# Five-wire micro steering servo

**Who needs it and why**
- Builders of small radio-controlled cars, for first fit and as a spare.
- The car's receiver closes the control loop. The servo only turns the steering and reports its angle.

**Performance**
- 90° each way under control. It must never turn past the range in which its angle can be read.
- 500°/s running free and 0.118 N m stalled, both at 4.8 V.
- 4 N in running use on the car's 10 mm horn.
- Play at the horn's end: 0.5 mm at most.
- The car's servo saver takes the knocks.

**Fit**
- Chassis pocket 23.2 mm long and 12.4 mm deep, open on one broad side and closed by a strap. A groove 2.4 mm wide and 1 mm deep crosses each end wall, from 15.9 mm above the servo's base. Below the groove, the wall at the lead end has a gap 8 mm wide for the wires. No screws go into the chassis.
- Shaft 6.1 mm from the lead end, centred in the thickness.
- Height over the shaft: 34 mm at most.
- Horn: 21-tooth spline, 4.8 mm across, at least 3 mm clear of the case, with a 2 mm tapping screw.
- The lead reaches a five-way PicoBlade 53047 header (1.25 mm pitch), 30 mm from the case.
- 9 g class: 10 g at most with the lead.

**Supply**
- Two wires bring 4.8 to 6 V in either direction, up to 1 A.
- Three wires serve the angle signal: 3.3 V, ground and an analogue input.
- The servo must not disturb the car's radio.

**Environment**
- Dry ground, dust and fine grit; storage in damp room air. No immersion.

**Business**
- 200,000 a year. This is a cheap product, and cost decides between workable answers.
- We make small drives, with our own assembly lines and tool room. We and our suppliers cover stamping, turning, gear cutting, sintering, die casting, plastic and metal moulding, wire work and catalogue electrical parts.

The designer's answer:

## What the steering asks of a 12 mm case

1. **Loads.** The running load is 4 N × 10 mm = 0.04 N m. Stall is 0.118 N m at 4.8 V, and about a quarter more at 6 V, so 0.15 N m. The servo saver takes the knocks, so I fit no slip clutch, and stall sizes the teeth.

2. **The thickness limits the gears.** The case is 12.2 mm thick for the 12.4 mm pocket. Walls of 1 mm leave a chamber 10.2 mm wide, so every wheel is 9.6 to 9.7 mm across.

3. **The motor stands upright beside the angle sensor.** Laid along the case, a 12 mm motor and a 9 mm sensor would fill all 21 mm of inside length, with no room for a pinion, and the drive would need a right-angle gear. Upright, with its flats toward the ends, the motor takes 8 mm of length. That leaves 3.1 mm between it and the sensor for the wall that keeps the motor from turning. The capacitor and wires go lower down.

## From 17,300 rpm to a steering angle

4. **Four spur stages.** The motor gives 0.88 mN m stalled.
   - Ratio: 47/9 × 38/10 × 30/9 × 25/8 = 207.
   - Torque: 0.88 mN m × 207 × 0.9⁴ = 0.119 N m, at 90% a stage.
   - Speed: 17,300 rpm / 207 = 84 rpm, or 500°/s.

   Three stages would need 5.9 : 1 each. An 8-tooth pinion would then drive 47 teeth, and on a 9.6 mm wheel the last module would fall from 0.35 to about 0.2. At the same face width the teeth would bend 1.8 times as hard.

| Stage | Teeth | Module | Wheel face, mm | Wheel torque at 4.8 V stall |
|---|---|---|---|---|
| 1 | 9 : 47 | 0.2 | 0.8 | 4.1 mN m |
| 2 | 10 : 38 | 0.25 | 1.1 | 14 mN m |
| 3 | 9 : 30 | 0.3 | 1.7 | 42 mN m |
| 4 | 8 : 25 | 0.35 | 5.0 | 119 mN m |

5. **Two axes carry all the wheels.** The first and third gears turn on a fixed idler pin. The second turns freely on the sensor's shaft, under the output gear. The two axes are 6.0 mm apart, and profile shift fits standard modules to that distance.

6. **The idler pin is held at both ends.** The output teeth push with 0.119 N m / 4.11 mm (the base radius) = 29 N, 7.3 mm above the deck's boss. A 1 mm pin held only there would bend aside by 29 × 7.3³ / (3 × 210,000 × 0.049) = 0.37 mm, too much for a 0.35 module. With a second seat in the cover, 10.1 mm from the first, that force gives 59 N mm, or about 600 MPa, and 750 at 6 V, which hardened steel carries.

7. **Gear materials follow the load.**
   - Pinion and first gear: PA6. A like pair is acceptable at the lightest load, with grease. In damp air their radii grow by about (4.81 + 1.20) × 0.7% = 0.04 mm, so this stage has 0.07 mm of tip clearance and 0.06 mm of backlash.
   - Second and output gears: acetal.
   - Third gear: PA6 with 30% glass, because its 8-tooth pinion carries the full output load.

   A metal last stage would be stronger, but this is a cheap servo behind a servo saver.

## Reading the angle without adding play

8. **A potentiometer forms the lower half of the output shaft.** A sensor geared to the side would add backlash to the signal, and a magnetic sensor would need a board. The 1.4 mm steel shaft has a flat only 0.1 mm deep. With 0.04 mm of play over it, the gear could turn acos(0.60/0.70) − acos(0.64/0.70) = 7° each way. The gear's socket is therefore 0.04 mm tight, and its limits of −0.04, +0.03 mm keep it tight.

9. **Stops act at 95°.** The track covers 200°, so the stops leave 5° of it at each end. A lug on the output gear meets ribs in the cover over about 1.8 mm², at a mean radius of 3.8 mm. At 4.8 V stall that is 31 N, or about 18 MPa.

10. **Plain bearings.** The output's 4.9 mm journal turns in a 5.0 mm bore in the cover. Its lower end runs in the potentiometer's bush. Ball bearings would add cost and take radial room.

## A case that sets the gear centres

11. **Three ABS parts.** The middle body's 1.2 mm deck holds the motor's nose, the pin and the potentiometer's bush, so one mould sets all three centres at the deck. The cover holds the upper ends and closes the gears, and the base closes the motor and wiring.

12. **Four long screws, no hooks.** Hooks would need room beside the 10 mm motor, where the wall is only 0.9 mm. The chamber's rounded ends leave the corners solid for 1 × 20 mm screws, which clamp all three parts and reach 4.5 mm into the cover.

13. **Ribs instead of ears.** A rib 0.8 mm proud and 2.2 mm wide on each end of the cover sits in the pocket's groove.

14. **The lead leaves at the base seam.** Five 0.8 mm wires lie side by side in a 4.2 mm notch. A 0.15 mm bead bites into the insulation, to keep a tug off the solder.

## Moulding 200,000 sets

- All eight pieces that we make are injection moulded. Machining gears this small costs too much at this volume.
- The outer walls of the case have 0.5° of draft. The screw holes in the body narrow from both ends to the middle.
- Pin gates on the wheels tear off in wells 0.15 mm deep, so the scars do not rub.
- Bores and press fits are cut steel-safe and trimmed at the first shots. Small running bores are held to −0.03, +0.04 mm.
- Bought: motor, potentiometer, idler pin, screws, 100 nF capacitor, plug with contacts, and wire.

## Assembly and service

1. Press the pinion onto the motor down to a 0.25 mm feeler. Solder the capacitor across the tags.
2. Press the potentiometer and motor into the deck from below.
3. Solder on the crimped lead, lay it in the notch and push on the base. Crush ridges hold the motor and potentiometer against the deck without glue.
4. Turn the case onto its base. Press in the idler pin, then add the first, second and third gears with grease.
5. Set the sensor shaft to mid-track and press on the output gear. Posts in the base take the force.
6. Press on the cover, whose grip on the pin holds it. Turn the servo over and drive the screws.
7. Sweep the travel and check current and centring.

For service, take out the four screws and pull the cover off the idler pin. The output gear pulls off its shaft, and the other gears lift out.

## Check against the brief

- **Travel:** met; 90° under control, stops at 95°.
- **Speed:** 502°/s by calculation, against 500. This holds only if the motor still reaches 17,300 rpm against the gears' friction; to be tested. Only 0.4% is to spare, so if friction takes more, the motor must be faster at the same torque. At 0.04 N m it falls to roughly two thirds.
- **Stall torque:** 0.119 N m against 0.118. This depends on 90% a stage; to be tested.
- **Running load:** torque met; 0.04 of 0.119 N m, a third of stall. The acetal teeth then see at most 64 / 1.25 / 3 = 17 MPa, but their fatigue and the motor's heat aren't shown; both need an endurance run.
- **Play:** estimated at 2°, or 0.35 mm at the horn's end, plus about 0.1 mm as the journal shifts in its bore; to be tested. With journal and bore at their ±0.04 mm limits it shifts 0.18 mm, and 0.53 mm in all is a miss, so the bore must be 0.03 mm smaller and both limits ±0.03 mm, which gives 0.48 mm.
- **Pocket:** met; 23.0 × 12.2 mm, and 24.6 mm over the ribs in 25.2 mm between groove floors.
- **Shaft position:** met, 6.1 mm.
- **Height:** met, 31.9 mm of 34.
- **Horn:** met; 3.5 mm of spline including a 0.4 mm chamfer, and a 1.6 mm screw hole.
- **Lead:** met; about 32 mm of free wire plus the plug.
- **Mass:** about 9 g against 10, from 4.7 g of bought parts, some 4 g of mouldings and 0.3 g of wire; to be weighed.
- **Supply:** 0.8 A stalled at 4.8 V, so 0.8 × 6 / 4.8 = 1.0 A at 6 V. That is right at the limit; to be tested. A sudden reversal draws more, so the receiver must limit it, which isn't agreed yet.
- **Angle signal:** met; three wires to a 5 kΩ track, which draws 3.3 V / 5 kΩ = 0.7 mA.
- **Radio, dust and damp storage:** to be tested. There are no seals, and the body's lip that locates the cover is broken for 6.4 mm on each side where the first gear passes.
- **Cost:** not costed.

**Trade-offs I accept, and the faults I don't**
- The output teeth have little margin. A 3.6 mm face would leave them at about 82 MPa at 6 V stall with the root notch counted, against a yield near 65. Their 5.0 mm face gives 82 × 3.6 / 5.0 = 59 MPa, and 47 at 4.8 V, if the load spreads evenly. With under a tenth to spare at 6 V, stall must be tested at both voltages. These teeth also fail first in a crash.
- The second gear's 9-tooth pinion, also acetal, works a little harder at stall: about 39 MPa at 4.8 V before the root notch is counted, against 36 in the output teeth. In proportion it reaches 59 × 39 / 36 = 64 MPa at 6 V, with next to nothing to spare. If it yields in the stall test, the third stage's face must grow from 1.7 to 2.0 mm, which gives 64 × 1.7 / 2.0 = 54 MPa and a servo 0.3 mm taller.
- The first gear's PA6 pinion bends with about 30 MPa on the same basis, so 59 × 30 / 36 = 49 MPa at 6 V. Damp PA6 yields near 45, so the second stage's face must grow from 1.1 to 1.4 mm, which gives 39 MPa and also costs 0.3 mm of height.
- The sensor shaft and output gear turn between the potentiometer and the cover's bearing, 13.1 mm apart. The tooth force bends them with 29 × 8.7 × 4.4 / 13.1 = 85 N mm. If the shaft carries all of it, that is about 345 MPa at stall and 430 at 6 V. Annealed stainless steel yields at little more than 200, so the potentiometer is ordered with a shaft cold-drawn to 500 MPa.
- Nothing in the servo ends a long stall. Half a minute may overheat the motor, so the receiver must cut the drive. It can tell a stall from the angle signal, but the brief doesn't promise that it will act on it. Before release this must be agreed with the car's builder, with a time limit found by stalling the servo at 6 V.
- The fits are about the finest that moulding holds. At their upper limit the idler pin's seats would be 0.025 mm loose, so their grip must be checked at the first shots, and the moulds trimmed until the loosest seat grips.
- At the body's lower rim, only 0.3 mm separates the motor pocket from the nearest screw holes. If this doesn't fill, the holes must move outward.

design.py (build123d, millimetres) builds the pieces and their assembly, and ends with product, the parts list, where each made piece names the folder of its shop programs. Its other words: bodies: what moves as one, the first standing still; joins: how the copies of a body hold; joints: a tree, each at 0 in the pose drawn; stops: copies that meet at the end of a range; couples: gears, screws, belts and cables; cables: drawn only; order: each copy with the way it comes from, and how far; show: about six seconds of the product at work; part_of: the larger machine; yearly: how many are made in a year; spec: the ratings, loads, sizes and flows of such a product; drives: what moves each axis; tools: tool points with their payload; tolerances: datums, sizes and fits that matter, by piece. Part 1 of 2:

FILE: design.py
"""Five-wire 9 g steering servo: motor, four spur stages and a potentiometer in a three-part case.

Servo axes: X along the case toward the lead, Y through its thickness, Z along the output shaft from the outside of the base.
"""

from collections import namedtuple
from math import acos, cos, pi, radians, sin, sqrt, tan

from build123d import *


# Case
LENGTH, THICK, HEIGHT = 23, 12.2, 23
BASE_SEAM, GEAR_SEAM = 5.5, 16
CORNER_R, EDGE_R = 0.4, 0.3
DRAFT = 0.5
WALL, FLOOR, INSIDE_R = 1.0, 1.2, 0.25
LEAD_IN, SMALL_CHAMFER = 0.3, 0.2
RIB_PROUD, RIB_WIDTH, RIB_R = 0.8, 2.2, 0.25
BOSS_D, BOSS_H = 11.9, 5.4
LOBE_X, LOBE_D = -1.7, 5.8
PIP_D, PIP_H = 2.4, 0.3
DIMPLE_X, DIMPLE_D, DIMPLE_DEPTH = -7.6, 1.6, 0.3
STEP_SIDE, STEP_DEPTH = 2.5, 0.5
BOSS_ROOM_D, LOBE_ROOM_D = THICK - 2 * WALL, 4.3
LIP_W, LIP_H, LIP_PLAY, LIP_DRAFT, LIP_BREAK = 1.0, 0.8, 0.05, 5, 6.4
LAP_W, LAP_H, LAP_SIDE, LAP_END, LAP_PRESS = 0.45, 0.6, 10, 4, 0.02
CRUSH_W, CRUSH_H, CRUSH = 0.5, 0.25, 0.04  # ridges on the base, which give by CRUSH, and by more under a long motor
STANDOFF = 0.15  # between faces that must not hold the case open
BASE_H, BODY_H, COVER_H = BASE_SEAM, GEAR_SEAM - BASE_SEAM, HEIGHT - GEAR_SEAM
BOSS_TOP = HEIGHT + BOSS_H
CEILING = BOSS_TOP - WALL
DECK_UNDER = GEAR_SEAM - FLOOR

# Case screws: thread-forming, one in each corner
SCREW_D, SCREW_L, SCREW_THREAD_L, SCREW_PITCH, SCREW_HEAD_D, SCREW_HEAD_H = 1.0, 20, 6, 0.35, 1.9, 0.5
RECESS_DEPTH = 0.4
SCREW_INSET, SCREW_CLEAR_D, PILOT_D, PILOT_DEPTH = 1.4, 1.1, 0.8, 5.8
SCREWS = [(i * (LENGTH / 2 - SCREW_INSET), j * (THICK / 2 - SCREW_INSET)) for i in (1, -1) for j in (1, -1)]

# Gear stages: module, teeth, centres, face width of the wheel, profile shift of the pinion, tip diameters and backlash; the wheel's teeth fill what is left.
# The contact ratios are 1.42, 1.36, 1.28 and 1.26, and 1.1 or more with the bearings' play taken up, which adds 0.02 to 0.06 to the backlash. The output rocks about 2 degrees.
# At stall the teeth bend with about 39 MPa at most in acetal, 56 in the glass-filled third gear and 30 in PA6.
PRESSURE_ANGLE, TIP_CLEARANCE = 20, 0.2  # the clearance in modules
Stage = namedtuple("Stage", "module pinion wheel centres face shift pinion_d wheel_d backlash clearance", defaults=[TIP_CLEARANCE])
STAGE_1 = Stage(0.2, 9, 47, 5.6, 0.8, 0.6, 2.4, 9.62, 0.06, clearance=0.35)  # with room for its two PA6 gears to swell in damp air
STAGE_2 = Stage(0.25, 10, 38, 6, 1.1, 0.65, 3.26, 9.72, 0.03)
STAGE_3 = Stage(0.3, 9, 30, STAGE_2.centres, 1.7, 0.7, 3.62, 9.58, 0.02)
STAGE_4 = Stage(0.35, 8, 25, STAGE_2.centres, 5.0, 0.4, 3.76, 9.64, 0.01)
WEB, RIM, BORE_CHAMFER = 1.0, 0.8, 0.1
GATES, GATE_CIRCLE_D, GATE_WELL_D, GATE_WELL_DEPTH = 3, 6.7, 1.0, 0.15  # wells that keep the gate scars below a wheel's underside
# The bores and press fits are cut steel-safe in the moulds, and trimmed to size at the first shots
BAND, FINE_BAND, PINION_BAND = [-0.04, 0.04], [-0.03, 0.04], [-0.03, 0.03]  # on seats and journal, on the small bores, and in the motor pinion
SOCKET_BAND = [-0.04, 0.03]  # in the output gear, on the round and over the flat, so that the sensor shaft is always gripped
RUNNING_PLAY, JOURNAL_PLAY, SHAFT_PLAY = 0.04, 0.1, 0.02  # in the gears' bores, in the output bearing, and inside motor and potentiometer
END_PLAY, WHEEL_GAP = 0.2, 0.4
PIN_PRESS, PINION_PRESS, SEAT_PRESS, FLAT_PRESS = 0.015, 0.04, 0.04, 0.04  # on the idler pin, the motor's shaft, nose and bush, and the sensor shaft's flat

# The three axes
OUTPUT_X = 5.4
IDLER_X = OUTPUT_X - STAGE_4.centres
MOTOR_X = IDLER_X - STAGE_1.centres

# Levels of the gears' undersides
FIRST_Z = GEAR_SEAM + END_PLAY
SECOND_Z = FIRST_Z + STAGE_1.face + WHEEL_GAP
THIRD_Z = SECOND_Z + STAGE_2.face + WHEEL_GAP
OUTPUT_Z = THIRD_Z + STAGE_3.face + WHEEL_GAP
PINION_H, PINION_BORE_L, PINION_GAUGE = 2.55, 1.85, 0.25  # the pinion is pressed on down to a feeler on the motor's nose

# Idler pin, pressed into two blind seats
PIN_D, PIN_L, PIN_Z = 1, 13.4, 14.2
PIN_BOSS_D, BRIDGE_Z = 3.2, 26.3

# Output shaft: 21-tooth micro servo spline, with the pilot hole for a 2 mm horn screw
SHAFT_H, SPLINE_D, SHAFT_CHAMFER = 3.5, 4.8, 0.4
SPLINE_TEETH, SPLINE_ROOT_D = 21, 4.4
SPLINE_FOOT, SPLINE_LAND = 0.8, 0.2  # shares of the pitch
HORN_HOLE_D = 1.6
HORN_HOLE_DEPTH = 4.4
JOURNAL_D, COLLAR_D, HUB_D, OUTPUT_RIM = 4.9, 5.8, 3.2, 1.4
TRAVEL, OVERRUN = 90, 5  # each way under control, and on from there to the stops
LUG_W, LUG_R, STOP_W, STOP_R, STOP_Y, STOP_H = 2.2, 4.8, 1.6, 3.1, 2.4, 1.2

# Motor: flat can, 8 x 10 x 12
MOTOR_D, MOTOR_FLATS, MOTOR_L, CAN_WALL, CAP_L = 10, 8, 12, 0.4, 1.5
NOSE_D, NOSE_H, TAIL_D, TAIL_H = 4, 1, 2.2, 0.8
MOTOR_SHAFT_D, MOTOR_FLAT, MOTOR_SHAFT_L = 1, 0.35, 2.8  # the length from the can's face
ARMATURE_D, ARMATURE_L, ARMATURE_Z, AIR_GAP = 6.4, 5.5, -7.2, 0.2
END_TURNS, COIL_L, COIL_W, SLOT_W, SLOT_DEPTH, COMMUTATOR_D = 0.8, 1.8, 2.2, 0.8, 1.9, 2
MAGNET_L, SPIGOT_W, SPIGOT_L, ROTOR_PLAY = 6.5, 0.6, 1, 0.1
MOTOR_TAG_Y, MOTOR_TAG_L, TAG_W, TAG_T = 3.6, 1.4, 1.0, 0.2
POCKET_PLAY, TAIL_PLAY = 0.2, 0.1  # round can and potentiometer at the pockets' narrow ends, and round the motor's tail
SOLDER_Z = 1.8
MOTOR_BACK = DECK_UNDER - MOTOR_L
PINION_Z = DECK_UNDER + NOSE_H + PINION_GAUGE

# Potentiometer: round, 9 mm, with a long flatted shaft
POT_D, POT_H, POT_BUSH_D, POT_BUSH_H = 9, 3.6, 3.6, 1
POT_PEG_D, POT_PEG_X, PEG_PLAY, PEG_SLOT_L = 1.2, 3.2, 0.04, 1.4
POT_SHAFT_D, POT_FLAT, POT_SHOULDER_D = 1.4, 0.6, 1.9
SOCKET_L, ROUND_L, RAMP_L = 5.7, 0.4, 0.5  # in the output gear: a round mouth, then a ramp onto the flat
POT_ROTOR_D, POT_ROTOR_H = 7, 1.4
POT_TAG_X, POT_TAG_PITCH, POT_TAG_L = -3.2, 1.8, 2.6
NEST_H, PROP_D, PROP_Y = 3.3, 2.0, 3.6
POT_BACK = DECK_UNDER - POT_H

# Suppression capacitor, beside the motor's inner flat
CAPACITOR_D, CAPACITOR_L, CAPACITOR_LEAD_D = 2.0, 2.3, 0.45
CAPACITOR_X, CAPACITOR_Z, CAPACITOR_BEND_R = 5.3, 2.5, 1.2

# Lead and plug: five ways at 1.25 mm pitch, mates with a Molex PicoBlade 53047 header
WIRE_D, WAYS, PLUG_PITCH = 0.8, 5, 1.25
NOTCH_W, NOTCH_DRAFT, WIRE_GAP = WAYS * WIRE_D + 0.2, 5, 0.1
BEAD_W, BEAD_H = 0.6, 0.15
PLUG_L, PLUG_W, PLUG_T, FLANGE_W, FLANGE_L = 4, 6.7, 3.2, 8, 0.6
HEADER_WALL, PIN_ROW = 0.55, 1.15  # from the header's closed face to the plug's nose, and to the pins
REBATE_W, REBATE_H = 0.25, 0.55  # for the header's two returns, which key the plug
BUMP_L, BUMP_W, BUMP_H, BUMP_X, BUMP_SPAN = 1.2, 0.6, 0.15, -1.8, 3.75  # friction lock
LANCE_L, LANCE_GAP, LANCE_X, GROOVE_W, GROOVE_DEPTH = 1.7, 0.15, -3.2, 0.6, 0.25
CONTACT_L, CONTACT_W, CONTACT_T, CONTACT_X, CONTACT_Z = 2.8, 0.85, 1.9, -0.5, 0.8
HEADER_PIN_D, PLUG_MOUTH_D = 0.35, 0.55
CRIMP_Z = 2.25  # height of the wires in the plug
PLUG_AT, PLUG_TURN, PLUG_TILT = (46.3, 13.8, 0), -7, 24

UP = (Align.CENTER, Align.CENTER, Align.MIN)
DOWN = (Align.CENTER, Align.CENTER, Align.MAX)


def level(z):
    return Plane.XY.offset(z)


def drafted(outline, z, height, angle=DRAFT, end_r=0.0):
    """Each face of the outline at level z, drawn up by height (down, if negative) and narrowing on its way; end_r rounds its far end."""
    prisms = []
    for face in outline.faces():
        with BuildPart() as prism:
            with BuildSketch(level(z)):
                add(face)
            extrude(amount=height)
            draft(prism.faces() - prism.faces().filter_by(Plane.XY), Plane((0, 0, z), z_dir=(0, 0, height)), angle)
            if end_r:
                fillet(prism.edges().group_by(Axis.Z)[-1 if height > 0 else 0], end_r)
        prisms.append(prism.part)
    return prisms


def case_outline(proud=0.0, radius=CORNER_R):
    with BuildSketch() as outline:
        RectangleRounded(LENGTH + 2 * proud, THICK, radius)
    return outline.sketch


def room_outline(inset=0.0):
    """The inside of the case: round about the motor and the gears, which leaves the corners solid for the screws."""
    with BuildSketch() as room:
        with Locations(((MOTOR_X + OUTPUT_X) / 2, 0)):
            SlotCenterToCenter(OUTPUT_X - MOTOR_X, THICK - 2 * (WALL + inset))
        with Locations((WALL + inset - LENGTH / 2, 0)):
            Rectangle(LENGTH, THICK, align=(Align.MAX, Align.CENTER), mode=Mode.SUBTRACT)
    return room.sketch


def boss_outline(boss_d, lobe_d, lobe_x):
    with BuildSketch() as boss:
        with Locations((OUTPUT_X, 0)):
            Circle(boss_d / 2)
        with Locations(((lobe_x + OUTPUT_X) / 2, 0)):
            SlotCenterToCenter(OUTPUT_X - lobe_x, lobe_d)
        fillet(boss.vertices().filter_by(lambda v: lobe_x < v.X < OUTPUT_X and abs(v.Y) < boss_d / 3), CORNER_R)
    return boss.sketch


def motor_pocket(depth):
    """The mouth of the motor's round pocket, which keeps its play at that depth in spite of the draft."""
    with BuildSketch() as pocket:
        with Locations((MOTOR_X, 0)):
            Circle((MOTOR_D + POCKET_PLAY) / 2 + depth * tan(radians(DRAFT)))
        Rectangle(LENGTH - WALL - FLOOR, THICK, mode=Mode.INTERSECT)
    return pocket.sketch


def lap_outline(rebate=False):
    """The lapped joint between base and body: both long sides, where it is a push fit, and the motor's end only, so that it closes one way round."""
    inward, play, press = (WALL / 2, LIP_PLAY, LAP_PRESS) if rebate else (0, 0, 0)
    side, end = LAP_W + inward - press, LAP_W + inward + play
    with BuildSketch() as laps:
        with GridLocations(0, THICK - 2 * (WALL + inward) + side, 1, 2):
            Rectangle(LAP_SIDE + 2 * play, side)
        with Locations((WALL + inward - (LENGTH + end) / 2, 0)):
            Rectangle(end, LAP_END + 2 * play)
    return laps.sketch


def crush_ridge(length):
    """A sharp ridge along X. Origin: the middle of its foot."""
    with BuildPart() as ridge:
        with BuildSketch(Plane.YZ):
            Polygon((-CRUSH_W / 2, 0), (CRUSH_W / 2, 0), (0, CRUSH_H), align=None)
        extrude(amount=length / 2, both=True)
    return ridge.part


def lead_in(d, z, way, size=LEAD_IN):
    """The cone that chamfers a hole of diameter d at its mouth z; way is +1 if the hole runs up from there."""
    with BuildPart() as cone:
        with Locations(Location((0, 0, z), (0 if way > 0 else 180, 0, 0))):
            Cone(d / 2 + size, d / 2, size, align=UP)
    return cone.part


def screw_way(z, depth):
    """A screw's clearance hole from its mouth at z, narrowing with the draft."""
    with BuildSketch() as mouth:
        Circle(SCREW_CLEAR_D / 2 + abs(depth) * tan(radians(DRAFT)))
    return drafted(mouth.sketch, z, depth)


def involute(angle):
    return tan(angle) - angle


def base_radius(stage, teeth):
    return stage.module * teeth / 2 * cos(radians(PRESSURE_ANGLE))


def root_radius(stage, mate_d):
    return stage.centres - mate_d / 2 - stage.clearance * stage.module


def pinion_spread(stage):
    """Half the angle that a pinion's tooth covers on its base circle."""
    angle = radians(PRESSURE_ANGLE)
    return (pi / 2 + 2 * stage.shift * tan(angle)) / stage.pinion + involute(angle)


def wheel_spread(stage):
    """The same for the wheel: what the pinion's teeth and the backlash leave at the working centres."""
    teeth = stage.pinion + stage.wheel
    working = acos(base_radius(stage, teeth) / stage.centres)
    return (pi + teeth * (involute(working) - stage.backlash / (2 * stage.centres)) - stage.pinion * pinion_spread(stage)) / stage.wheel


def gear_outline(teeth, base_r, spread, tip_r, root_r):
    """Involute teeth; each root is one arc, tangent to both flanks. One tooth points along +X."""
    step = 2 * pi / teeth

    def roll(r):
        return acos(min(base_r / r, 1))

    def half(r):
        return spread - involute(roll(r))

    def bottom(r):
        """How deep the arc reaches that leaves the flanks at radius r."""
        gap = step / 2 - half(r)
        return r * (cos(gap) - sin(gap) * tan(pi / 4 - (gap + roll(r)) / 2))

    def at(r, a):
        return (r * cos(a), r * sin(a))

    foot_r, above = root_r, tip_r
    while above - foot_r > 1e-7:
        middle = (foot_r + above) / 2
        foot_r, above = (middle, above) if bottom(middle) < root_r else (foot_r, middle)
    flank = [foot_r + (tip_r - foot_r) * (k / 6) ** 1.5 for k in range(7)]
    with BuildSketch() as gear:
        with BuildLine():
            for k in range(teeth):
                a = k * step
                for side in (-1, 1):
                    Spline([at(r, a + side * half(r)) for r in flank])
                ThreePointArc(at(tip_r, a - half(tip_r)), at(tip_r, a), at(tip_r, a + half(tip_r)))
                ThreePointArc(at(foot_r, a + half(foot_r)), at(root_r, a + step / 2), at(foot_r, a + step - half(foot_r)))
        make_face()
    return gear.sketch


def pinion_outline(stage):
    return gear_outline(stage.pinion, base_radius(stage, stage.pinion), pinion_spread(stage), stage.pinion_d / 2, root_radius(stage, stage.wheel_d))


def wheel_outline(stage):
    return gear_outline(stage.wheel, base_radius(stage, stage.wheel), wheel_spread(stage), stage.wheel_d / 2, root_radius(stage, stage.pinion_d))


def gate_wells():
    """The dimples in a wheel's underside in which its gates tear off."""
    with BuildPart() as wells:
        with PolarLocations(GATE_CIRCLE_D / 2, GATES):
            Cone(GATE_WELL_D / 2, GATE_WELL_D / 2 - GATE_WELL_DEPTH, GATE_WELL_DEPTH, align=UP)
    return wells.part


def end_chamfer(r, z, size):
    """The ring that chamfers the top end, at z, of teeth that reach radius r."""
    with BuildPart() as ring:
        with BuildSketch(Plane.XZ):
            Polygon((r - 2 * size, z + size), (r + size, z - 2 * size), (r + size, z + size), align=None)
        revolve(axis=Axis.Z)
    return ring.part


def web_recess(hub_r, rim_r, low, high):
    """The ring, with rounded corners, that is cored out between a wheel's hub and its rim."""
    with BuildPart() as ring:
        with BuildSketch(Plane.XZ):
            with Locations((hub_r, low)):
                RectangleRounded(rim_r - hub_r, high - low, INSIDE_R, align=(Align.MIN, Align.MIN))
        revolve(axis=Axis.Z)
    return ring.part


def motor_outline(inset=0.0):
    with BuildSketch() as outline:
        Circle(MOTOR_D / 2 - inset)
        Rectangle(MOTOR_FLATS - 2 * inset, 2 * MOTOR_D, mode=Mode.INTERSECT)
    return outline.sketch


def key_outline(d, flat):
    """A shaft's end, or the hole for it, with a flat at that distance from the axis."""
    with BuildSketch() as key:
        Circle(d / 2)
        with Locations((flat, 0)):
            Rectangle(d, d, align=(Align.MIN, Align.CENTER), mode=Mode.SUBTRACT)
    return key.sketch


def keyed_end(flat, round_l):
    """The sensor shaft's end, or its socket: round for round_l, then a ramp onto a flat at that distance from the axis."""
    r = POT_SHAFT_D / 2
    with BuildPart() as end:
        Cylinder(r, SOCKET_L, align=UP)
        with BuildSketch(Plane.XZ):
            Polygon((2 * r - flat, round_l - RAMP_L), (2 * r - flat, SOCKET_L), (flat, SOCKET_L), (flat, round_l + RAMP_L), align=None)
        extrude(amount=POT_SHAFT_D, both=True, mode=Mode.SUBTRACT)
    return end.part


def spline_outline():
    corners = ((-SPLINE_FOOT, SPLINE_ROOT_D), (-SPLINE_LAND, SPLINE_D), (SPLINE_LAND, SPLINE_D), (SPLINE_FOOT, SPLINE_ROOT_D))
    with BuildSketch() as spline:
        Polygon(*[Vector(d / 2, 0).rotate(Axis.Z, 360 * (k + part / 2) / SPLINE_TEETH) for k in range(SPLINE_TEETH) for part, d in corners], align=None)
    return spline.sketch


def make_gear_cover():
    """Origin: the middle of its rim."""
    top, ceiling = BOSS_TOP - GEAR_SEAM, CEILING - GEAR_SEAM
    with BuildPart() as cover:
        add(drafted(case_outline(), 0, COVER_H, end_r=EDGE_R))
        # End ribs, which sit in the grooves of the chassis pocket
        add(drafted(case_outline(RIB_PROUD, RIB_R), 0, RIB_WIDTH))
        # Boss over the output gear, lobe over the last pinion
        add(drafted(boss_outline(BOSS_D, LOBE_D, LOBE_X), COVER_H - WALL / 2, BOSS_H + WALL / 2, end_r=EDGE_R))
        with Locations((LOBE_X, 0, top)):
            Cone(PIP_D / 2, PIP_D / 2 - PIP_H / 3, PIP_H, align=UP)
        with Locations((DIMPLE_X, 0, COVER_H)):
            Cone(DIMPLE_D / 2 - DIMPLE_DEPTH / 3, DIMPLE_D / 2, DIMPLE_DEPTH, align=DOWN, mode=Mode.SUBTRACT)
        # Gear chamber
        add(drafted(room_outline(), 0, COVER_H - WALL, end_r=INSIDE_R), mode=Mode.SUBTRACT)
        add(drafted(boss_outline(BOSS_ROOM_D, LOBE_ROOM_D, IDLER_X - WALL / 2), 0, ceiling, end_r=INSIDE_R), mode=Mode.SUBTRACT)
        # Bridge with the upper seat of the idler pin, whose grip keeps the cover on until the screws are in
        with Locations((IDLER_X, 0, ceiling)):
            Box(PIN_BOSS_D, (LOBE_D + LOBE_ROOM_D) / 2, CEILING - BRIDGE_Z, align=DOWN)
        with Locations((IDLER_X, 0, PIN_Z + PIN_L + STANDOFF - GEAR_SEAM)):
            Cylinder((PIN_D - PIN_PRESS) / 2, BOSS_H, align=DOWN, mode=Mode.SUBTRACT)
        with Locations((IDLER_X, 0)):
            add(lead_in(PIN_D - PIN_PRESS, BRIDGE_Z - GEAR_SEAM, 1), mode=Mode.SUBTRACT)
        # Two stops for the output gear's lug
        with BuildSketch(level(ceiling)):
            for side in (-1, 1):
                with Locations(Location((OUTPUT_X, 0), side * (TRAVEL + OVERRUN))), Locations((BOSS_D / 4, side * (LUG_W + STOP_W) / 2)):
                    Rectangle(BOSS_D / 2, STOP_W)
            with Locations((OUTPUT_X, 0)):
                Circle((BOSS_D + BOSS_ROOM_D) / 4, mode=Mode.INTERSECT)
                Circle(STOP_R, mode=Mode.SUBTRACT)
                Rectangle(BOSS_D, 2 * STOP_Y, mode=Mode.SUBTRACT)
        extrude(amount=-STOP_H)
        # Output bearing
        with Locations((OUTPUT_X, 0, ceiling)):
            Cylinder((JOURNAL_D + JOURNAL_PLAY) / 2, WALL, align=UP, mode=Mode.SUBTRACT)
            add(lead_in(JOURNAL_D + JOURNAL_PLAY, 0, 1, SMALL_CHAMFER), mode=Mode.SUBTRACT)
        # Pilot holes of the case screws
        with Locations(*SCREWS):
            Cylinder(PILOT_D / 2, PILOT_DEPTH, align=UP, mode=Mode.SUBTRACT)
            add(lead_in(PILOT_D, 0, 1), mode=Mode.SUBTRACT)
    return cover.part


def make_middle_body():
    """Origin: the middle of its lower rim."""
    under = DECK_UNDER - BASE_SEAM
    partition = MOTOR_X + MOTOR_FLATS / 2 + STANDOFF
    with BuildPart() as body:
        add(drafted(case_outline(), 0, BODY_H))
        # The walls are as thick as the deck, except where the motor needs the room
        with BuildSketch(mode=Mode.PRIVATE) as room:
            add(motor_pocket(under))
            add(room_outline(FLOOR - WALL))
            fillet(room.vertices().filter_by(lambda v: v.X < 0), CORNER_R)
        add(drafted(room.sketch, 0, under, end_r=INSIDE_R), mode=Mode.SUBTRACT)
        extrude(lap_outline(rebate=True), LAP_H + STANDOFF, mode=Mode.SUBTRACT)
        # Lip that locates the gear cover, broken where the first gear passes
        add(drafted(room_outline(LIP_PLAY), BODY_H, LIP_H, LIP_DRAFT))
        with BuildSketch(level(BODY_H)):
            add(room_outline(LIP_PLAY + LIP_W))
            with Locations((IDLER_X, 0)):
                Rectangle(LIP_BREAK, THICK)
        extrude(amount=LIP_H, mode=Mode.SUBTRACT)
        # Nest under the deck: one face clocks the motor by its flat, the pocket guides the potentiometer
        with BuildSketch(mode=Mode.PRIVATE) as nest:
            with Locations((partition, 0)):
                Rectangle((LENGTH - WALL) / 2 - partition, THICK - WALL, align=(Align.MIN, Align.CENTER))
        add(drafted(nest.sketch, under, -NEST_H))
        with Locations((OUTPUT_X, 0, under)):
            Cylinder((POT_D + POCKET_PLAY) / 2, NEST_H, align=DOWN, mode=Mode.SUBTRACT)
            add(lead_in(POT_D + POCKET_PLAY, -NEST_H, 1, SMALL_CHAMFER), mode=Mode.SUBTRACT)
        with BuildSketch(mode=Mode.PRIVATE) as hollow:
            with Locations((partition + FLOOR, 0)):
                Rectangle(POT_D / 2, THICK - 2 * FLOOR - WALL / 2, align=(Align.MIN, Align.CENTER))
            with Locations((OUTPUT_X, 0)):
                Circle(POT_D / 2 + FLOOR, mode=Mode.SUBTRACT)
            Rectangle(LENGTH, PIN_BOSS_D, mode=Mode.SUBTRACT)
            fillet(hollow.vertices(), EDGE_R)
        add(drafted(hollow.sketch, under - NEST_H, NEST_H), mode=Mode.SUBTRACT)
        # Boss and lower seat of the idler pin, cored from below
        with Locations((IDLER_X, 0, BODY_H)):
            Cylinder(PIN_BOSS_D / 2, FIRST_Z - GEAR_SEAM, align=UP)
        with Locations((IDLER_X, 0, PIN_Z - BASE_SEAM)):
            Cylinder((PIN_D - PIN_PRESS) / 2, PIN_L, align=UP, mode=Mode.SUBTRACT)
            add(lead_in(PIN_D - PIN_PRESS, FIRST_Z - PIN_Z, -1, SMALL_CHAMFER), mode=Mode.SUBTRACT)
        with Locations((IDLER_X, 0, PIN_Z - FLOOR - BASE_SEAM)):
            Cylinder(WALL / 2, NEST_H, align=DOWN, mode=Mode.SUBTRACT)
        # Deck holes: the motor's nose and the potentiometer's bush are pressed in, and a slot clocks it by its peg
        for x, d in ((MOTOR_X, NOSE_D - SEAT_PRESS), (OUTPUT_X, POT_BUSH_D - SEAT_PRESS)):
            with Locations((x, 0, under)):
                Cylinder(d / 2, FLOOR, align=UP, mode=Mode.SUBTRACT)
                add(lead_in(d, 0, 1, SMALL_CHAMFER), mode=Mode.SUBTRACT)
        with BuildSketch(level(under)):
            with Locations((OUTPUT_X + POT_PEG_X, 0)):
                SlotOverall(PEG_SLOT_L, POT_PEG_D + PEG_PLAY)
        extrude(amount=FLOOR, mode=Mode.SUBTRACT)
        chamfer(body.edges(Select.LAST).group_by(Axis.Z)[0], SMALL_CHAMFER)
        # Screw holes, drafted from both ends
        with Locations(*SCREWS):
            add(screw_way(0, BODY_H / 2), mode=Mode.SUBTRACT)
            add(screw_way(BODY_H, -BODY_H / 2), mode=Mode.SUBTRACT)
    return body.part


def notch_outline():
    """The wire notch in the base's rim, seen along X."""
    with BuildSketch(Plane.YZ) as notch:
        flare = WIRE_D * tan(radians(NOTCH_DRAFT))
        Polygon((-NOTCH_W / 2, -WIRE_D), (NOTCH_W / 2, -WIRE_D), (NOTCH_W / 2 + flare, 0), (-NOTCH_W / 2 - flare, 0), align=None)
    return notch.sketch


def make_base_cover():
    """Origin: the middle of its rim."""
    floor = FLOOR - BASE_H
    with BuildPart() as base:
        add(drafted(case_outline(), 0, -BASE_H, end_r=EDGE_R))
        # Corner steps for the screw heads
        with BuildSketch(level(-BASE_H)):
            with GridLocations(LENGTH, THICK, 2, 2):
                RectangleRounded(2 * STEP_SIDE, 2 * STEP_SIDE, STEP_SIDE - SCREW_INSET)
        extrude(amount=STEP_DEPTH, mode=Mode.SUBTRACT)
        add(drafted(room_outline(), 0, floor, end_r=INSIDE_R), mode=Mode.SUBTRACT)
        # Lap and wire notch
        extrude(lap_outline(), LAP_H)
        chamfer(base.edges().group_by(Axis.Z)[-1].filter_by(Axis.X).group_by(lambda e: round(abs(e.center().Y), 3))[-1], SMALL_CHAMFER)
        extrude(notch_outline(), LENGTH, dir=(1, 0, 0), mode=Mode.SUBTRACT)
        # Bead across the notch: it bites into the insulation, so a pull on the lead doesn't reach the solder
        with BuildSketch(Plane.XZ):
            with Locations(((LENGTH - WALL) / 2, -WIRE_D)):
                Trapezoid(BEAD_W, BEAD_H, 45, align=(Align.CENTER, Align.MIN))
        extrude(amount=NOTCH_W / 2 + WALL / 2, both=True)
        # Ring that takes the motor's tail; its crush ridges hold the motor against the deck
        ring_top = MOTOR_BACK + CRUSH - CRUSH_H - BASE_SEAM
        with BuildSketch(level(floor)):
            with Locations((MOTOR_X, 0)):
                Circle((TAIL_D + TAIL_PLAY) / 2 + FLOOR)
                Circle((TAIL_D + TAIL_PLAY) / 2, mode=Mode.SUBTRACT)
        extrude(amount=ring_top - floor)
        with Locations((MOTOR_X, 0, ring_top)):
            add(lead_in(TAIL_D + TAIL_PLAY, 0, -1, SMALL_CHAMFER), mode=Mode.SUBTRACT)
            with PolarLocations((TAIL_D + TAIL_PLAY + FLOOR + SMALL_CHAMFER) / 2, 4):
                add(crush_ridge(FLOOR - 2 * SMALL_CHAMFER))
        # Two posts, tied to the walls, whose ridges hold the potentiometer likewise
        with BuildSketch(mode=Mode.PRIVATE) as posts:
            with Locations((OUTPUT_X, PROP_Y), (OUTPUT_X, -PROP_Y)):
                Circle(PROP_D / 2)
        add(drafted(posts.sketch, floor, POT_BACK + CRUSH - CRUSH_H - FLOOR))
        with Locations((OUTPUT_X, 0, POT_BACK + CRUSH - CRUSH_H - BASE_SEAM)), GridLocations(0, 2 * PROP_Y, 1, 2):
            add(crush_ridge(PROP_D - CRUSH_W))
        with BuildSketch(mode=Mode.PRIVATE) as ties:
            with Locations((OUTPUT_X, 0)):
                Rectangle(WALL, THICK - WALL)
                Rectangle(WALL, 2 * PROP_Y, mode=Mode.SUBTRACT)
        add(drafted(ties.sketch, floor, -floor - LEAD_IN))
        with Locations(*SCREWS):
            add(screw_way(0, STEP_DEPTH - BASE_H), mode=Mode.SUBTRACT)
    return base.part


def compound_gear(driven, driving, height, shaft_d, pinion_turn=0, mouth=LEAD_IN):
    """The wheel of one stage under the pinion of the next. Origin: the middle of its underside."""
    face, bore = driven.face, shaft_d + RUNNING_PLAY
    with BuildPart() as gear:
        extrude(wheel_outline(driven), face)
        if face > WEB + INSIDE_R:
            add(web_recess(driving.pinion_d / 2 + SMALL_CHAMFER, root_radius(driven, driven.pinion_d) - RIM, WEB + GATE_WELL_DEPTH, face + WEB), mode=Mode.SUBTRACT)
        add(gate_wells(), mode=Mode.SUBTRACT)
        with BuildSketch(level(face)):
            add(pinion_outline(driving), rotation=pinion_turn)
        extrude(amount=height - face)
        add(end_chamfer(driving.pinion_d / 2, height, SMALL_CHAMFER), mode=Mode.SUBTRACT)
        Cylinder(bore / 2, height, align=UP, mode=Mode.SUBTRACT)
        add(lead_in(bore, 0, 1, mouth), mode=Mode.SUBTRACT)
    return gear.part


def make_first_gear():
    return compound_gear(STAGE_1, STAGE_2, THIRD_Z - FIRST_Z, PIN_D, 180 / STAGE_2.pinion)


def make_second_gear():
    """Its bore has a small mouth, which leaves a face for the sensor shaft's shoulder."""
    return compound_gear(STAGE_2, STAGE_3, OUTPUT_Z - END_PLAY - SECOND_Z, POT_SHAFT_D, mouth=BORE_CHAMFER)


def make_third_gear():
    return compound_gear(STAGE_3, STAGE_4, BRIDGE_Z - END_PLAY - THIRD_Z, PIN_D)


def make_motor_pinion():
    """The bore is deeper than the longest shaft, so that a gauge sets the pinion's height. Origin: the middle of its underside."""
    bore = MOTOR_SHAFT_D - PINION_PRESS
    with BuildPart() as pinion:
        extrude(pinion_outline(STAGE_1), PINION_H)
        add(end_chamfer(STAGE_1.pinion_d / 2, PINION_H, SMALL_CHAMFER), mode=Mode.SUBTRACT)
        extrude(key_outline(bore, MOTOR_FLAT - PINION_PRESS / 2), PINION_BORE_L, mode=Mode.SUBTRACT)
        add(lead_in(bore, 0, 1, BORE_CHAMFER), mode=Mode.SUBTRACT)
    return pinion.part


def make_output_gear():
    """Origin: the middle of its underside."""
    face, collar = STAGE_4.face, CEILING - END_PLAY - OUTPUT_Z
    journal, tip = BOSS_TOP - OUTPUT_Z, BOSS_TOP + SHAFT_H - OUTPUT_Z
    with BuildPart() as gear:
        # Wheel, cored from below
        extrude(wheel_outline(STAGE_4), face)
        add(web_recess(HUB_D / 2, root_radius(STAGE_4, STAGE_4.pinion_d) - OUTPUT_RIM, -WEB, face - WEB), mode=Mode.SUBTRACT)
        add(gate_wells(), mode=Mode.SUBTRACT)
        # Thrust collar, stop lug and journal
        with BuildSketch(level(face)):
            Rectangle(LUG_R, LUG_W, align=(Align.MIN, Align.CENTER))
            Circle(LUG_R, mode=Mode.INTERSECT)
            Circle(COLLAR_D / 2)
        extrude(amount=collar - face)
        with BuildSketch(level(collar)):
            Circle(JOURNAL_D / 2)
        extrude(amount=journal - collar)
        # Spline and horn screw hole
        with BuildSketch(level(journal)):
            add(spline_outline())
        extrude(amount=SHAFT_H)
        add(end_chamfer(SPLINE_D / 2, tip, SHAFT_CHAMFER), mode=Mode.SUBTRACT)
        with Locations((0, 0, tip)):
            Cylinder(HORN_HOLE_D / 2, HORN_HOLE_DEPTH, align=DOWN, mode=Mode.SUBTRACT)
        add(lead_in(HORN_HOLE_D, tip, -1), mode=Mode.SUBTRACT)
        # Socket of the sensor shaft: its flat faces the lug, and its ramp finds the shaft's flat before the teeth meet; the cover keeps the gear on
        add(keyed_end(POT_FLAT - FLAT_PRESS, ROUND_L), mode=Mode.SUBTRACT)
        add(lead_in(POT_SHAFT_D, 0, 1), mode=Mode.SUBTRACT)
    return gear.part


def make_idler_pin():
    with BuildPart() as pin:
        Cylinder(PIN_D / 2, PIN_L, align=UP)
        chamfer(pin.edges().filter_by(GeomType.CIRCLE), PIN_D / 10)
    return pin.part


def make_case_screw():
    """Low pan head with a cross recess. Origin: under the head."""
    with BuildPart() as screw:
        Cylinder(SCREW_D / 2, SCREW_L, align=DOWN)
        chamfer(screw.edges().sort_by(Axis.Z)[0], SCREW_D / 5)
        Cylinder(SCREW_HEAD_D / 2, SCREW_HEAD_H, align=UP)
        fillet(screw.edges().sort_by(Axis.Z)[-1], SCREW_HEAD_H / 2)
        with BuildSketch(level(SCREW_HEAD_H)):
            Rectangle(SCREW_D, SCREW_D / 4)
            Rectangle(SCREW_D / 4, SCREW_D)
        extrude(amount=-RECESS_DEPTH, mode=Mode.SUBTRACT)
    return screw.part


def make_motor_can():
    """Origin of all the motor's parts: the middle of its front face."""
    with BuildPart() as can:
        extrude(motor_outline(), CAP_L - MOTOR_L)
        fillet(can.edges().group_by(Axis.Z)[-1], EDGE_R)
        with BuildSketch(level(-CAN_WALL)):
            add(motor_outline(CAN_WALL))
        extrude(amount=-MOTOR_L, mode=Mode.SUBTRACT)
        Cylinder(NOSE_D / 2, NOSE_H, align=UP)
        chamfer(can.edges().sort_by(Axis.Z)[-1], SMALL_CHAMFER / 2)
        Cylinder((MOTOR_SHAFT_D + SHAFT_PLAY) / 2, MOTOR_L, mode=Mode.SUBTRACT)
    return can.part


def make_motor_magnet():
    with BuildPart() as magnet:
        with BuildSketch(level(ARMATURE_Z + (ARMATURE_L - MAGNET_L) / 2)):
            Circle(MOTOR_D / 2 - CAN_WALL)
            Circle(ARMATURE_D / 2 + AIR_GAP, mode=Mode.SUBTRACT)
            Polygon((0, 0), (MOTOR_D, MOTOR_D), (-MOTOR_D, MOTOR_D), align=None, mode=Mode.INTERSECT)
        extrude(amount=MAGNET_L)
    return magnet.part


def make_motor_brush_cap():
    with BuildPart() as cap:
        with BuildSketch(level(-MOTOR_L)):
            add(motor_outline())
        extrude(amount=CAP_L)
        with BuildSketch(level(CAP_L - MOTOR_L)):
            add(motor_outline(CAN_WALL))
            add(motor_outline(CAN_WALL + SPIGOT_W), mode=Mode.SUBTRACT)
        extrude(amount=SPIGOT_L)
        with Locations((0, 0, -MOTOR_L)):
            Cylinder(TAIL_D / 2, TAIL_H, align=DOWN)
            Cylinder((MOTOR_SHAFT_D + SHAFT_PLAY) / 2, CAP_L, align=UP, mode=Mode.SUBTRACT)
            with GridLocations(0, 2 * MOTOR_TAG_Y, 1, 2):
                Box(TAG_T, TAG_W, CAP_L, align=UP, mode=Mode.SUBTRACT)
    return cap.part


def make_motor_tag():
    """Origin: where it leaves the brush cap."""
    with BuildPart() as tag:
        with Locations((0, 0, CAP_L)):
            Box(TAG_T, TAG_W, CAP_L + MOTOR_TAG_L, align=DOWN)
        fillet(tag.edges().filter_by(Axis.X).group_by(Axis.Z)[0], EDGE_R)
    return tag.part


def make_motor_rotor():
    """Shaft with a flat for the pinion, three wound poles and commutator."""
    with BuildPart() as rotor:
        with Locations((0, 0, ROTOR_PLAY - MOTOR_L)):
            Cylinder(MOTOR_SHAFT_D / 2, MOTOR_L + NOSE_H - ROTOR_PLAY, align=UP)
        extrude(key_outline(MOTOR_SHAFT_D, MOTOR_FLAT), MOTOR_SHAFT_L)
        chamfer(rotor.edges().group_by(Axis.Z)[-1].filter_by(GeomType.LINE), SMALL_CHAMFER)
        add(end_chamfer(MOTOR_SHAFT_D / 2, MOTOR_SHAFT_L, SMALL_CHAMFER), mode=Mode.SUBTRACT)
        with BuildSketch(level(ARMATURE_Z)):
            Circle(ARMATURE_D / 2)
            with PolarLocations(ARMATURE_D / 2, 3, 60):
                Rectangle(2 * SLOT_DEPTH, SLOT_W, mode=Mode.SUBTRACT)
        extrude(amount=ARMATURE_L)
        with BuildSketch(level(ARMATURE_Z - END_TURNS)):
            with PolarLocations(ARMATURE_D / 4, 3):
                RectangleRounded(COIL_L, COIL_W, CORNER_R)
        extrude(amount=ARMATURE_L + 2 * END_TURNS)
        with Locations((0, 0, CAP_L + ROTOR_PLAY - MOTOR_L)):
            Cylinder(COMMUTATOR_D / 2, MOTOR_L - CAP_L - CAN_WALL - 2 * ROTOR_PLAY, align=UP)
    return rotor.part


def make_capacitor():
    """Origin: midway between the motor's tags."""
    with BuildPart() as capacitor:
        with BuildLine() as leads:
            FilletPolyline((TAG_T / 2, -MOTOR_TAG_Y), (CAPACITOR_X, -MOTOR_TAG_Y), (CAPACITOR_X, MOTOR_TAG_Y), (TAG_T / 2, MOTOR_TAG_Y), radius=CAPACITOR_BEND_R)
        with BuildSketch(Plane.YZ.offset(TAG_T / 2)):
            with Locations((-MOTOR_TAG_Y, 0)):
                Circle(CAPACITOR_LEAD_D / 2)
        sweep(path=leads.line)
        with Locations((CAPACITOR_X, 0)):
            Cylinder(CAPACITOR_D / 2, CAPACITOR_L, rotation=(90, 0, 0))
        fillet([e for e in capacitor.edges().filter_by(GeomType.CIRCLE) if abs(e.radius - CAPACITOR_D / 2) < 0.01], CORNER_R)
    return capacitor.part


def make_potentiometer_body():
    """Origin of the potentiometer's body and shaft: the middle of its front face."""
    with BuildPart() as pot:
        Cylinder(POT_D / 2, POT_H, align=DOWN)
        Cylinder(POT_BUSH_D / 2, POT_BUSH_H, align=UP)
        chamfer(pot.edges().sort_by(Axis.Z)[-1], BORE_CHAMFER)
        with Locations((POT_PEG_X, 0)):
            Cylinder(POT_PEG_D / 2, WALL, align=UP)
        with Locations((0, 0, -WALL)):
            Cylinder(POT_ROTOR_D / 2 + AIR_GAP, POT_ROTOR_H + SHAFT_PLAY, align=DOWN, mode=Mode.SUBTRACT)
            Cylinder((POT_SHOULDER_D + SHAFT_PLAY) / 2, POT_H, align=UP, mode=Mode.SUBTRACT)
    return pot.part


def make_potentiometer_shaft():
    """Wiper rotor, a shoulder under the second gear, and the flatted end for the output gear."""
    tip = OUTPUT_Z + SOCKET_L - DECK_UNDER
    with BuildPart() as shaft:
        with Locations((0, 0, -WALL)):
            Cylinder(POT_ROTOR_D / 2, POT_ROTOR_H, align=DOWN)
            Cylinder(POT_SHOULDER_D / 2, SECOND_Z - DECK_UNDER + WALL, align=UP)
        Cylinder(POT_SHAFT_D / 2, tip - SOCKET_L, align=UP)
        with Locations((0, 0, tip - SOCKET_L)):
            add(keyed_end(POT_FLAT, ROUND_L - STANDOFF))
        chamfer(shaft.edges().group_by(Axis.Z)[-1].filter_by(GeomType.LINE), SMALL_CHAMFER)
        add(end_chamfer(POT_SHAFT_D / 2, tip, SMALL_CHAMFER), mode=Mode.SUBTRACT)
    return shaft.part


def make_potentiometer_tag():
    """Origin: where it leaves the body."""
    with BuildPart() as tag:
        Box(TAG_T, TAG_W, POT_TAG_L, align=DOWN)
        fillet(tag.edges().filter_by(Axis.X).group_by(Axis.Z)[0], EDGE_R)
    return tag.part


def make_plug_housing():
    """Origin: the middle of its front, level with the flange's underside; the wires come from -X."""
    behind = (Align.MAX, Align.CENTER, Align.MIN)
    with BuildPart() as plug:
        with Locations((0, 0, HEADER_WALL)):
            Box(PLUG_L, PLUG_W, PLUG_T - HEADER_WALL, align=behind)
        chamfer(plug.edges().group_by(Axis.X)[-1].filter_by(Axis.Z), SMALL_CHAMFER)
        with Locations((0, 0, PLUG_T - REBATE_H)), GridLocations(0, PLUG_W, 1, 2):
            Box(PLUG_L, 2 * REBATE_W, REBATE_H, align=behind, mode=Mode.SUBTRACT)
        with Locations((FLANGE_L - PLUG_L, 0)):
            Box(FLANGE_L, FLANGE_W, PLUG_T, align=behind)
        # Two bumps, ramped both ways, click into the header's closed wall
        with BuildSketch(Plane.XZ.offset(BUMP_SPAN / 2), Plane.XZ.offset(-BUMP_SPAN / 2)):
            with Locations((BUMP_X, HEADER_WALL)):
                Trapezoid(BUMP_L, BUMP_H, 25, rotation=180, align=(Align.CENTER, Align.MIN))
        extrude(amount=BUMP_W / 2, both=True)
        with GridLocations(0, PLUG_PITCH, 1, WAYS):
            with Locations((CONTACT_X, 0, CONTACT_Z)):
                Box(PLUG_L, CONTACT_W, CONTACT_T, align=behind, mode=Mode.SUBTRACT)
            with Locations((0, 0, PIN_ROW)):
                Cylinder(PLUG_MOUTH_D / 2, PLUG_L, rotation=(0, 90, 0), mode=Mode.SUBTRACT)
            # A groove runs from each lance to the front
            with Locations((0, 0, PLUG_T - GROOVE_DEPTH)):
                Box(-LANCE_X - LANCE_L - LANCE_GAP, GROOVE_W, GROOVE_DEPTH, align=behind, mode=Mode.SUBTRACT)
        # A lance over each contact
        with BuildSketch(level(PLUG_T)):
            with Locations((LANCE_X, 0)), GridLocations(0, PLUG_PITCH, 1, WAYS):
                Rectangle(LANCE_L + 2 * LANCE_GAP, CONTACT_W, align=(Align.MIN, Align.CENTER))
                Rectangle(LANCE_L, CONTACT_W - 2 * LANCE_GAP, align=(Align.MIN, Align.CENTER), mode=Mode.SUBTRACT)
        extrude(amount=CONTACT_Z + CONTACT_T - PLUG_T, mode=Mode.SUBTRACT)
    return plug.part


def make_plug_contact():
    """The header's pin enters low at its front, and the wire is crimped high at its back. Origin: the middle of its lower front edge."""
    with BuildPart() as contact:
        Box(CONTACT_L, CONTACT_W, CONTACT_T, align=(Align.MAX, Align.CENTER, Align.MIN))
        with Locations((0, 0, PIN_ROW - CONTACT_Z)):
            Cylinder(HEADER_PIN_D / 2, 2 * CONTACT_L, rotation=(0, 90, 0), mode=Mode.SUBTRACT)
    return contact.part


LYING = Location((0, HEIGHT, THICK / 2), (90, 0, 0))
PLUG = Pos(PLUG_AT) * Rot(0, 0, PLUG_TURN) * Rot(0, PLUG_TILT, 0) * Pos(0, 0, -HEADER_WALL)
MOTOR = LYING * Pos(MOTOR_X, 0, DECK_UNDER)
POT = LYING * Pos(OUTPUT_X, 0, DECK_UNDER)
WAY_NUMBERS = range(-(WAYS // 2), WAYS // 2 + 1)
OUT, BACK = [0, -1, 0], [0, 1, 0]


def point(x, y, z, frame=LYING):
    return [round(v, 3) for v in (frame * Pos(x, y, z)).position]


def heading(x, y, z, frame=LYING):
    return [round(v, 3) for v in ((frame * Pos(x, y, z)).position - frame.position).normalized()]


# The free lead: middle of the row of wires, its twist from upright, and the pitch of the wires, which bunch where it is small
LEAD = [((16, 17.3, 4.7), 8, 0.8), ((22, 16.6, 4.6), 25, 0.7), ((29, 16.1, 5.4), 55, 0.65), ((35.5, 15.7, 5.8), 80, 0.85), ((39.8, 15.1, 5.1), 90, 1.15)]
WIRE_Z = BASE_SEAM - WIRE_D / 2


def wire(way, colour, inside):
    """One wire from its solder tag, through the notch and along the lead, to its contact; inside: (place, direction) in the servo's axes."""
    through = [["case", point(*place), heading(*direction)] for place, direction in inside]
    through += [["case", point(x, way * WIRE_D, WIRE_Z), heading(1, 0, 0)] for x in (LENGTH / 2 - WALL, LENGTH / 2 + LEAD_IN)]
    mouth = point(-PLUG_L, way * PLUG_PITCH, CRIMP_Z, PLUG)
    row = []
    for middle, twist, pitch in LEAD:
        stagger = -((-1) ** way) * sqrt(max((WIRE_D + WIRE_GAP) ** 2 - pitch**2, 0)) / 2
        row.append(Vector(middle) + Vector(0, -stagger, way * pitch).rotate(Axis.X, -twist))
    row = [Vector(through[-1][1]), *row, Vector(mouth)]
    through += [["case", [round(v, 3) for v in here], [round(v, 3) for v in (after - before).normalized()]] for before, here, after in zip(row, row[1:], row[2:])]
    through += [["case", place, heading(1, 0, 0, PLUG)] for place in (mouth, point(CONTACT_X - CONTACT_L, way * PLUG_PITCH, CRIMP_Z, PLUG))]
    return {"d": WIRE_D, "finish": f"{colour} plastic", "through": through}


def motor_wire(way, colour, side):
    along = (1, 0, 0)
    return wire(way, colour, [((MOTOR_X + TAG_T / 2, side * MOTOR_TAG_Y, SOLDER_Z), along), ((MOTOR_X + 2.5, side * MOTOR_TAG_Y, SOLDER_Z), along), ((3.5, way * WIRE_D + (side > 0) * WIRE_D, SOLDER_Z), (1, -0.3 * (side > 0), 0))])


def sensor_wire(way, colour):
    x, z = OUTPUT_X + POT_TAG_X, POT_BACK - POT_TAG_L
    return wire(way, colour, [((x, (way - 1) * POT_TAG_PITCH, z), (0, 0, -1)), ((x + z - WIRE_Z, way * WIRE_D + (way - 2) * WIRE_D / 3, WIRE_Z), (1, (2 - way) / 6, 0))])


def hinge(name, body, x, z):
    return {"name": name, "type": "hinge", "on": "case", "moves": body, "at": point(x, 0, z), "axis": OUT}


def mesh(follows, drive, stage, pinion, wheel):
    return {"follows": follows, "drive": drive, "ratio": -stage.wheel / stage.pinion, "between": [pinion, wheel]}


def bands(*rounds):
    """The limits on round faces, each given by its x, its diameter and a level."""
    return {"features": [{"at": [round(v, 3) for v in (x, d / 2, z)], "size": FINE_BAND if d < 2 * PIN_D else BAND} for x, d, z in rounds]}

if __name__ == "__main__":
    screw, magnet, motor_tag, pot_tag, contact = make_case_screw(), make_motor_magnet(), make_motor_tag(), make_potentiometer_tag(), make_plug_contact()
    assembly = Compound(children=[
        LYING * Pos(0, 0, BASE_SEAM) * make_middle_body(),  # Middle body-1
        LYING * Pos(0, 0, GEAR_SEAM) * make_gear_cover(),  # Gear cover-1
        LYING * Pos(0, 0, BASE_SEAM) * make_base_cover(),  # Base cover-1
        *[LYING * Pos(x, y, STEP_DEPTH) * Rot(180, 0, 0) * screw for x, y in SCREWS],  # Case screw
        LYING * Pos(IDLER_X, 0, PIN_Z) * make_idler_pin(),  # Idler pin-1
        LYING * Pos(MOTOR_X, 0, PINION_Z) * make_motor_pinion(),  # Motor pinion-1
        LYING * Pos(IDLER_X, 0, FIRST_Z) * make_first_gear(),  # First gear-1
        LYING * Pos(OUTPUT_X, 0, SECOND_Z) * make_second_gear(),  # Second gear-1
        LYING * Pos(IDLER_X, 0, THIRD_Z) * make_third_gear(),  # Third gear-1
        LYING * Pos(OUTPUT_X, 0, OUTPUT_Z) * make_output_gear(),  # Output gear-1
        MOTOR * make_motor_can(),  # Motor can-1
        *[MOTOR * Rot(0, 0, turn) * magnet for turn in (0, 180)],  # Motor magnet
        MOTOR * make_motor_brush_cap(),  # Motor brush cap-1
        *[MOTOR * Pos(0, side * MOTOR_TAG_Y, -MOTOR_L) * motor_tag for side in (-1, 1)],  # Motor tag
        MOTOR * make_motor_rotor(),  # Motor rotor-1
        LYING * Pos(MOTOR_X, 0, CAPACITOR_Z) * make_capacitor(),  # Suppression capacitor-1
        POT * make_potentiometer_body(),  # Potentiometer body-1
        POT * make_potentiometer_shaft(),  # Potentiometer shaft-1
        *[POT * Pos(POT_TAG_X, k * POT_TAG_PITCH, -POT_H) * pot_tag for k in (-1, 0, 1)],  # Potentiometer tag
        PLUG * make_plug_housing(),  # Plug housing-1
        *[PLUG * Pos(CONTACT_X, way * PLUG_PITCH, CONTACT_Z) * contact for way in WAY_NUMBERS],  # Plug contact
    ])

MOTOR_UNIT = "brushed DC motor 8 x 10 x 12, 4.8 V, 17300 rpm, stall 0.88 mN m at 0.8 A, flatted shaft"
POT_UNIT = "rotary potentiometer 9 mm, 5 kohm linear, 200 degrees, flatted stainless steel shaft cold-drawn to 500 MPa yield"
PLUG_UNIT = "crimp connector plug of the Molex PicoBlade 51021-0500 pattern, 1.25 mm, 5-way, 1 A"
CASE_SCREWS = [f"Case screw-{k + 1}" for k in range(len(SCREWS))]
MOTOR_PARTS = ["Motor can-1", "Motor magnet-1", "Motor magnet-2", "Motor brush cap-1", "Motor tag-1", "Motor tag-2", "Motor rotor-1"]
POT_PARTS = ["Potentiometer body-1", "Potentiometer shaft-1", "Potentiometer tag-1", "Potentiometer tag-2", "Potentiometer tag-3"]
PLUG_PARTS = ["Plug housing-1", *[f"Plug contact-{k + 1}" for k in range(WAYS)]]

product = {
    "name": "Five-wire micro steering servo",
    "yearly": 200000,
    "part_of": "radio-controlled model car",
    "pieces": {
        "Middle body": {"folder": "middle_body", "material": "ABS", "finish": "black plastic"},
        "Gear cover": {"folder": "gear_cover", "material": "ABS", "finish": "black plastic"},
        "Base cover": {"folder": "base_cover", "material": "ABS", "finish": "black plastic"},
        "Motor pinion": {"folder": "motor_pinion", "material": "PA6", "finish": "#efe8d2 plastic"},
        "First gear": {"folder": "first_gear", "material": "PA6", "finish": "#efe8d2 plastic"},
        "Second gear": {"folder": "second_gear", "material": "acetal (POM)", "finish": "white plastic"},
        "Third gear": {"folder": "third_gear", "material": "PA6-GF30", "finish": "#efe8d2 plastic"},
        "Output gear": {"folder": "output_gear", "material": "acetal (POM)", "finish": "#f2ebe0 plastic"},
        "Idler pin": {"bought": f"hardened and ground steel shaft {PIN_D} h6 x {PIN_L} +-0.05", "material": "hardened steel", "finish": "steel", "grams": 0.08},
        "Case screw": {"bought": f"thread-forming screw for plastics {SCREW_D} x {SCREW_L}, low pan head, cross recess PH00", "material": "steel", "finish": "zinc steel", "grams": 0.13,
                       "threads": [{"male": True, "d": SCREW_D, "pitch": -SCREW_PITCH, "from": [0, 0, SCREW_THREAD_L - SCREW_L], "to": [0, 0, -SCREW_L]}]},
        "Motor can": {"bought": MOTOR_UNIT, "material": "steel", "finish": "zinc steel", "grams": 1.15},
        "Motor magnet": {"bought": MOTOR_UNIT, "material": "ferrite", "finish": "dark grey paint", "grams": 0.3},
        "Motor brush cap": {"bought": MOTOR_UNIT, "material": "PA6", "finish": "black plastic", "grams": 0.15},
        "Motor tag": {"bought": MOTOR_UNIT, "material": "brass", "finish": "brass", "grams": 0.005},
        "Motor rotor": {"bought": MOTOR_UNIT, "material": "steel", "finish": "copper", "grams": 1.3},
        "Suppression capacitor": {"bought": "axial ceramic capacitor 100 nF 50 V, body 2 x 2.3", "material": "ceramic", "finish": "#d9a441 plastic", "grams": 0.04},
        "Potentiometer body": {"bought": POT_UNIT, "material": "PA6", "finish": "black plastic", "grams": 0.4},
        "Potentiometer shaft": {"bought": POT_UNIT, "material": "stainless steel", "finish": "steel", "grams": 0.3},
        "Potentiometer tag": {"bought": POT_UNIT, "material": "brass", "finish": "zinc steel", "grams": 0.005},
        "Plug housing": {"bought": PLUG_UNIT, "material": "PA6", "finish": "#f6efdc plastic", "grams": 0.06},
        "Plug contact": {"bought": PLUG_UNIT, "material": "phosphor bronze", "finish": "zinc steel", "grams": 0.015},
    },
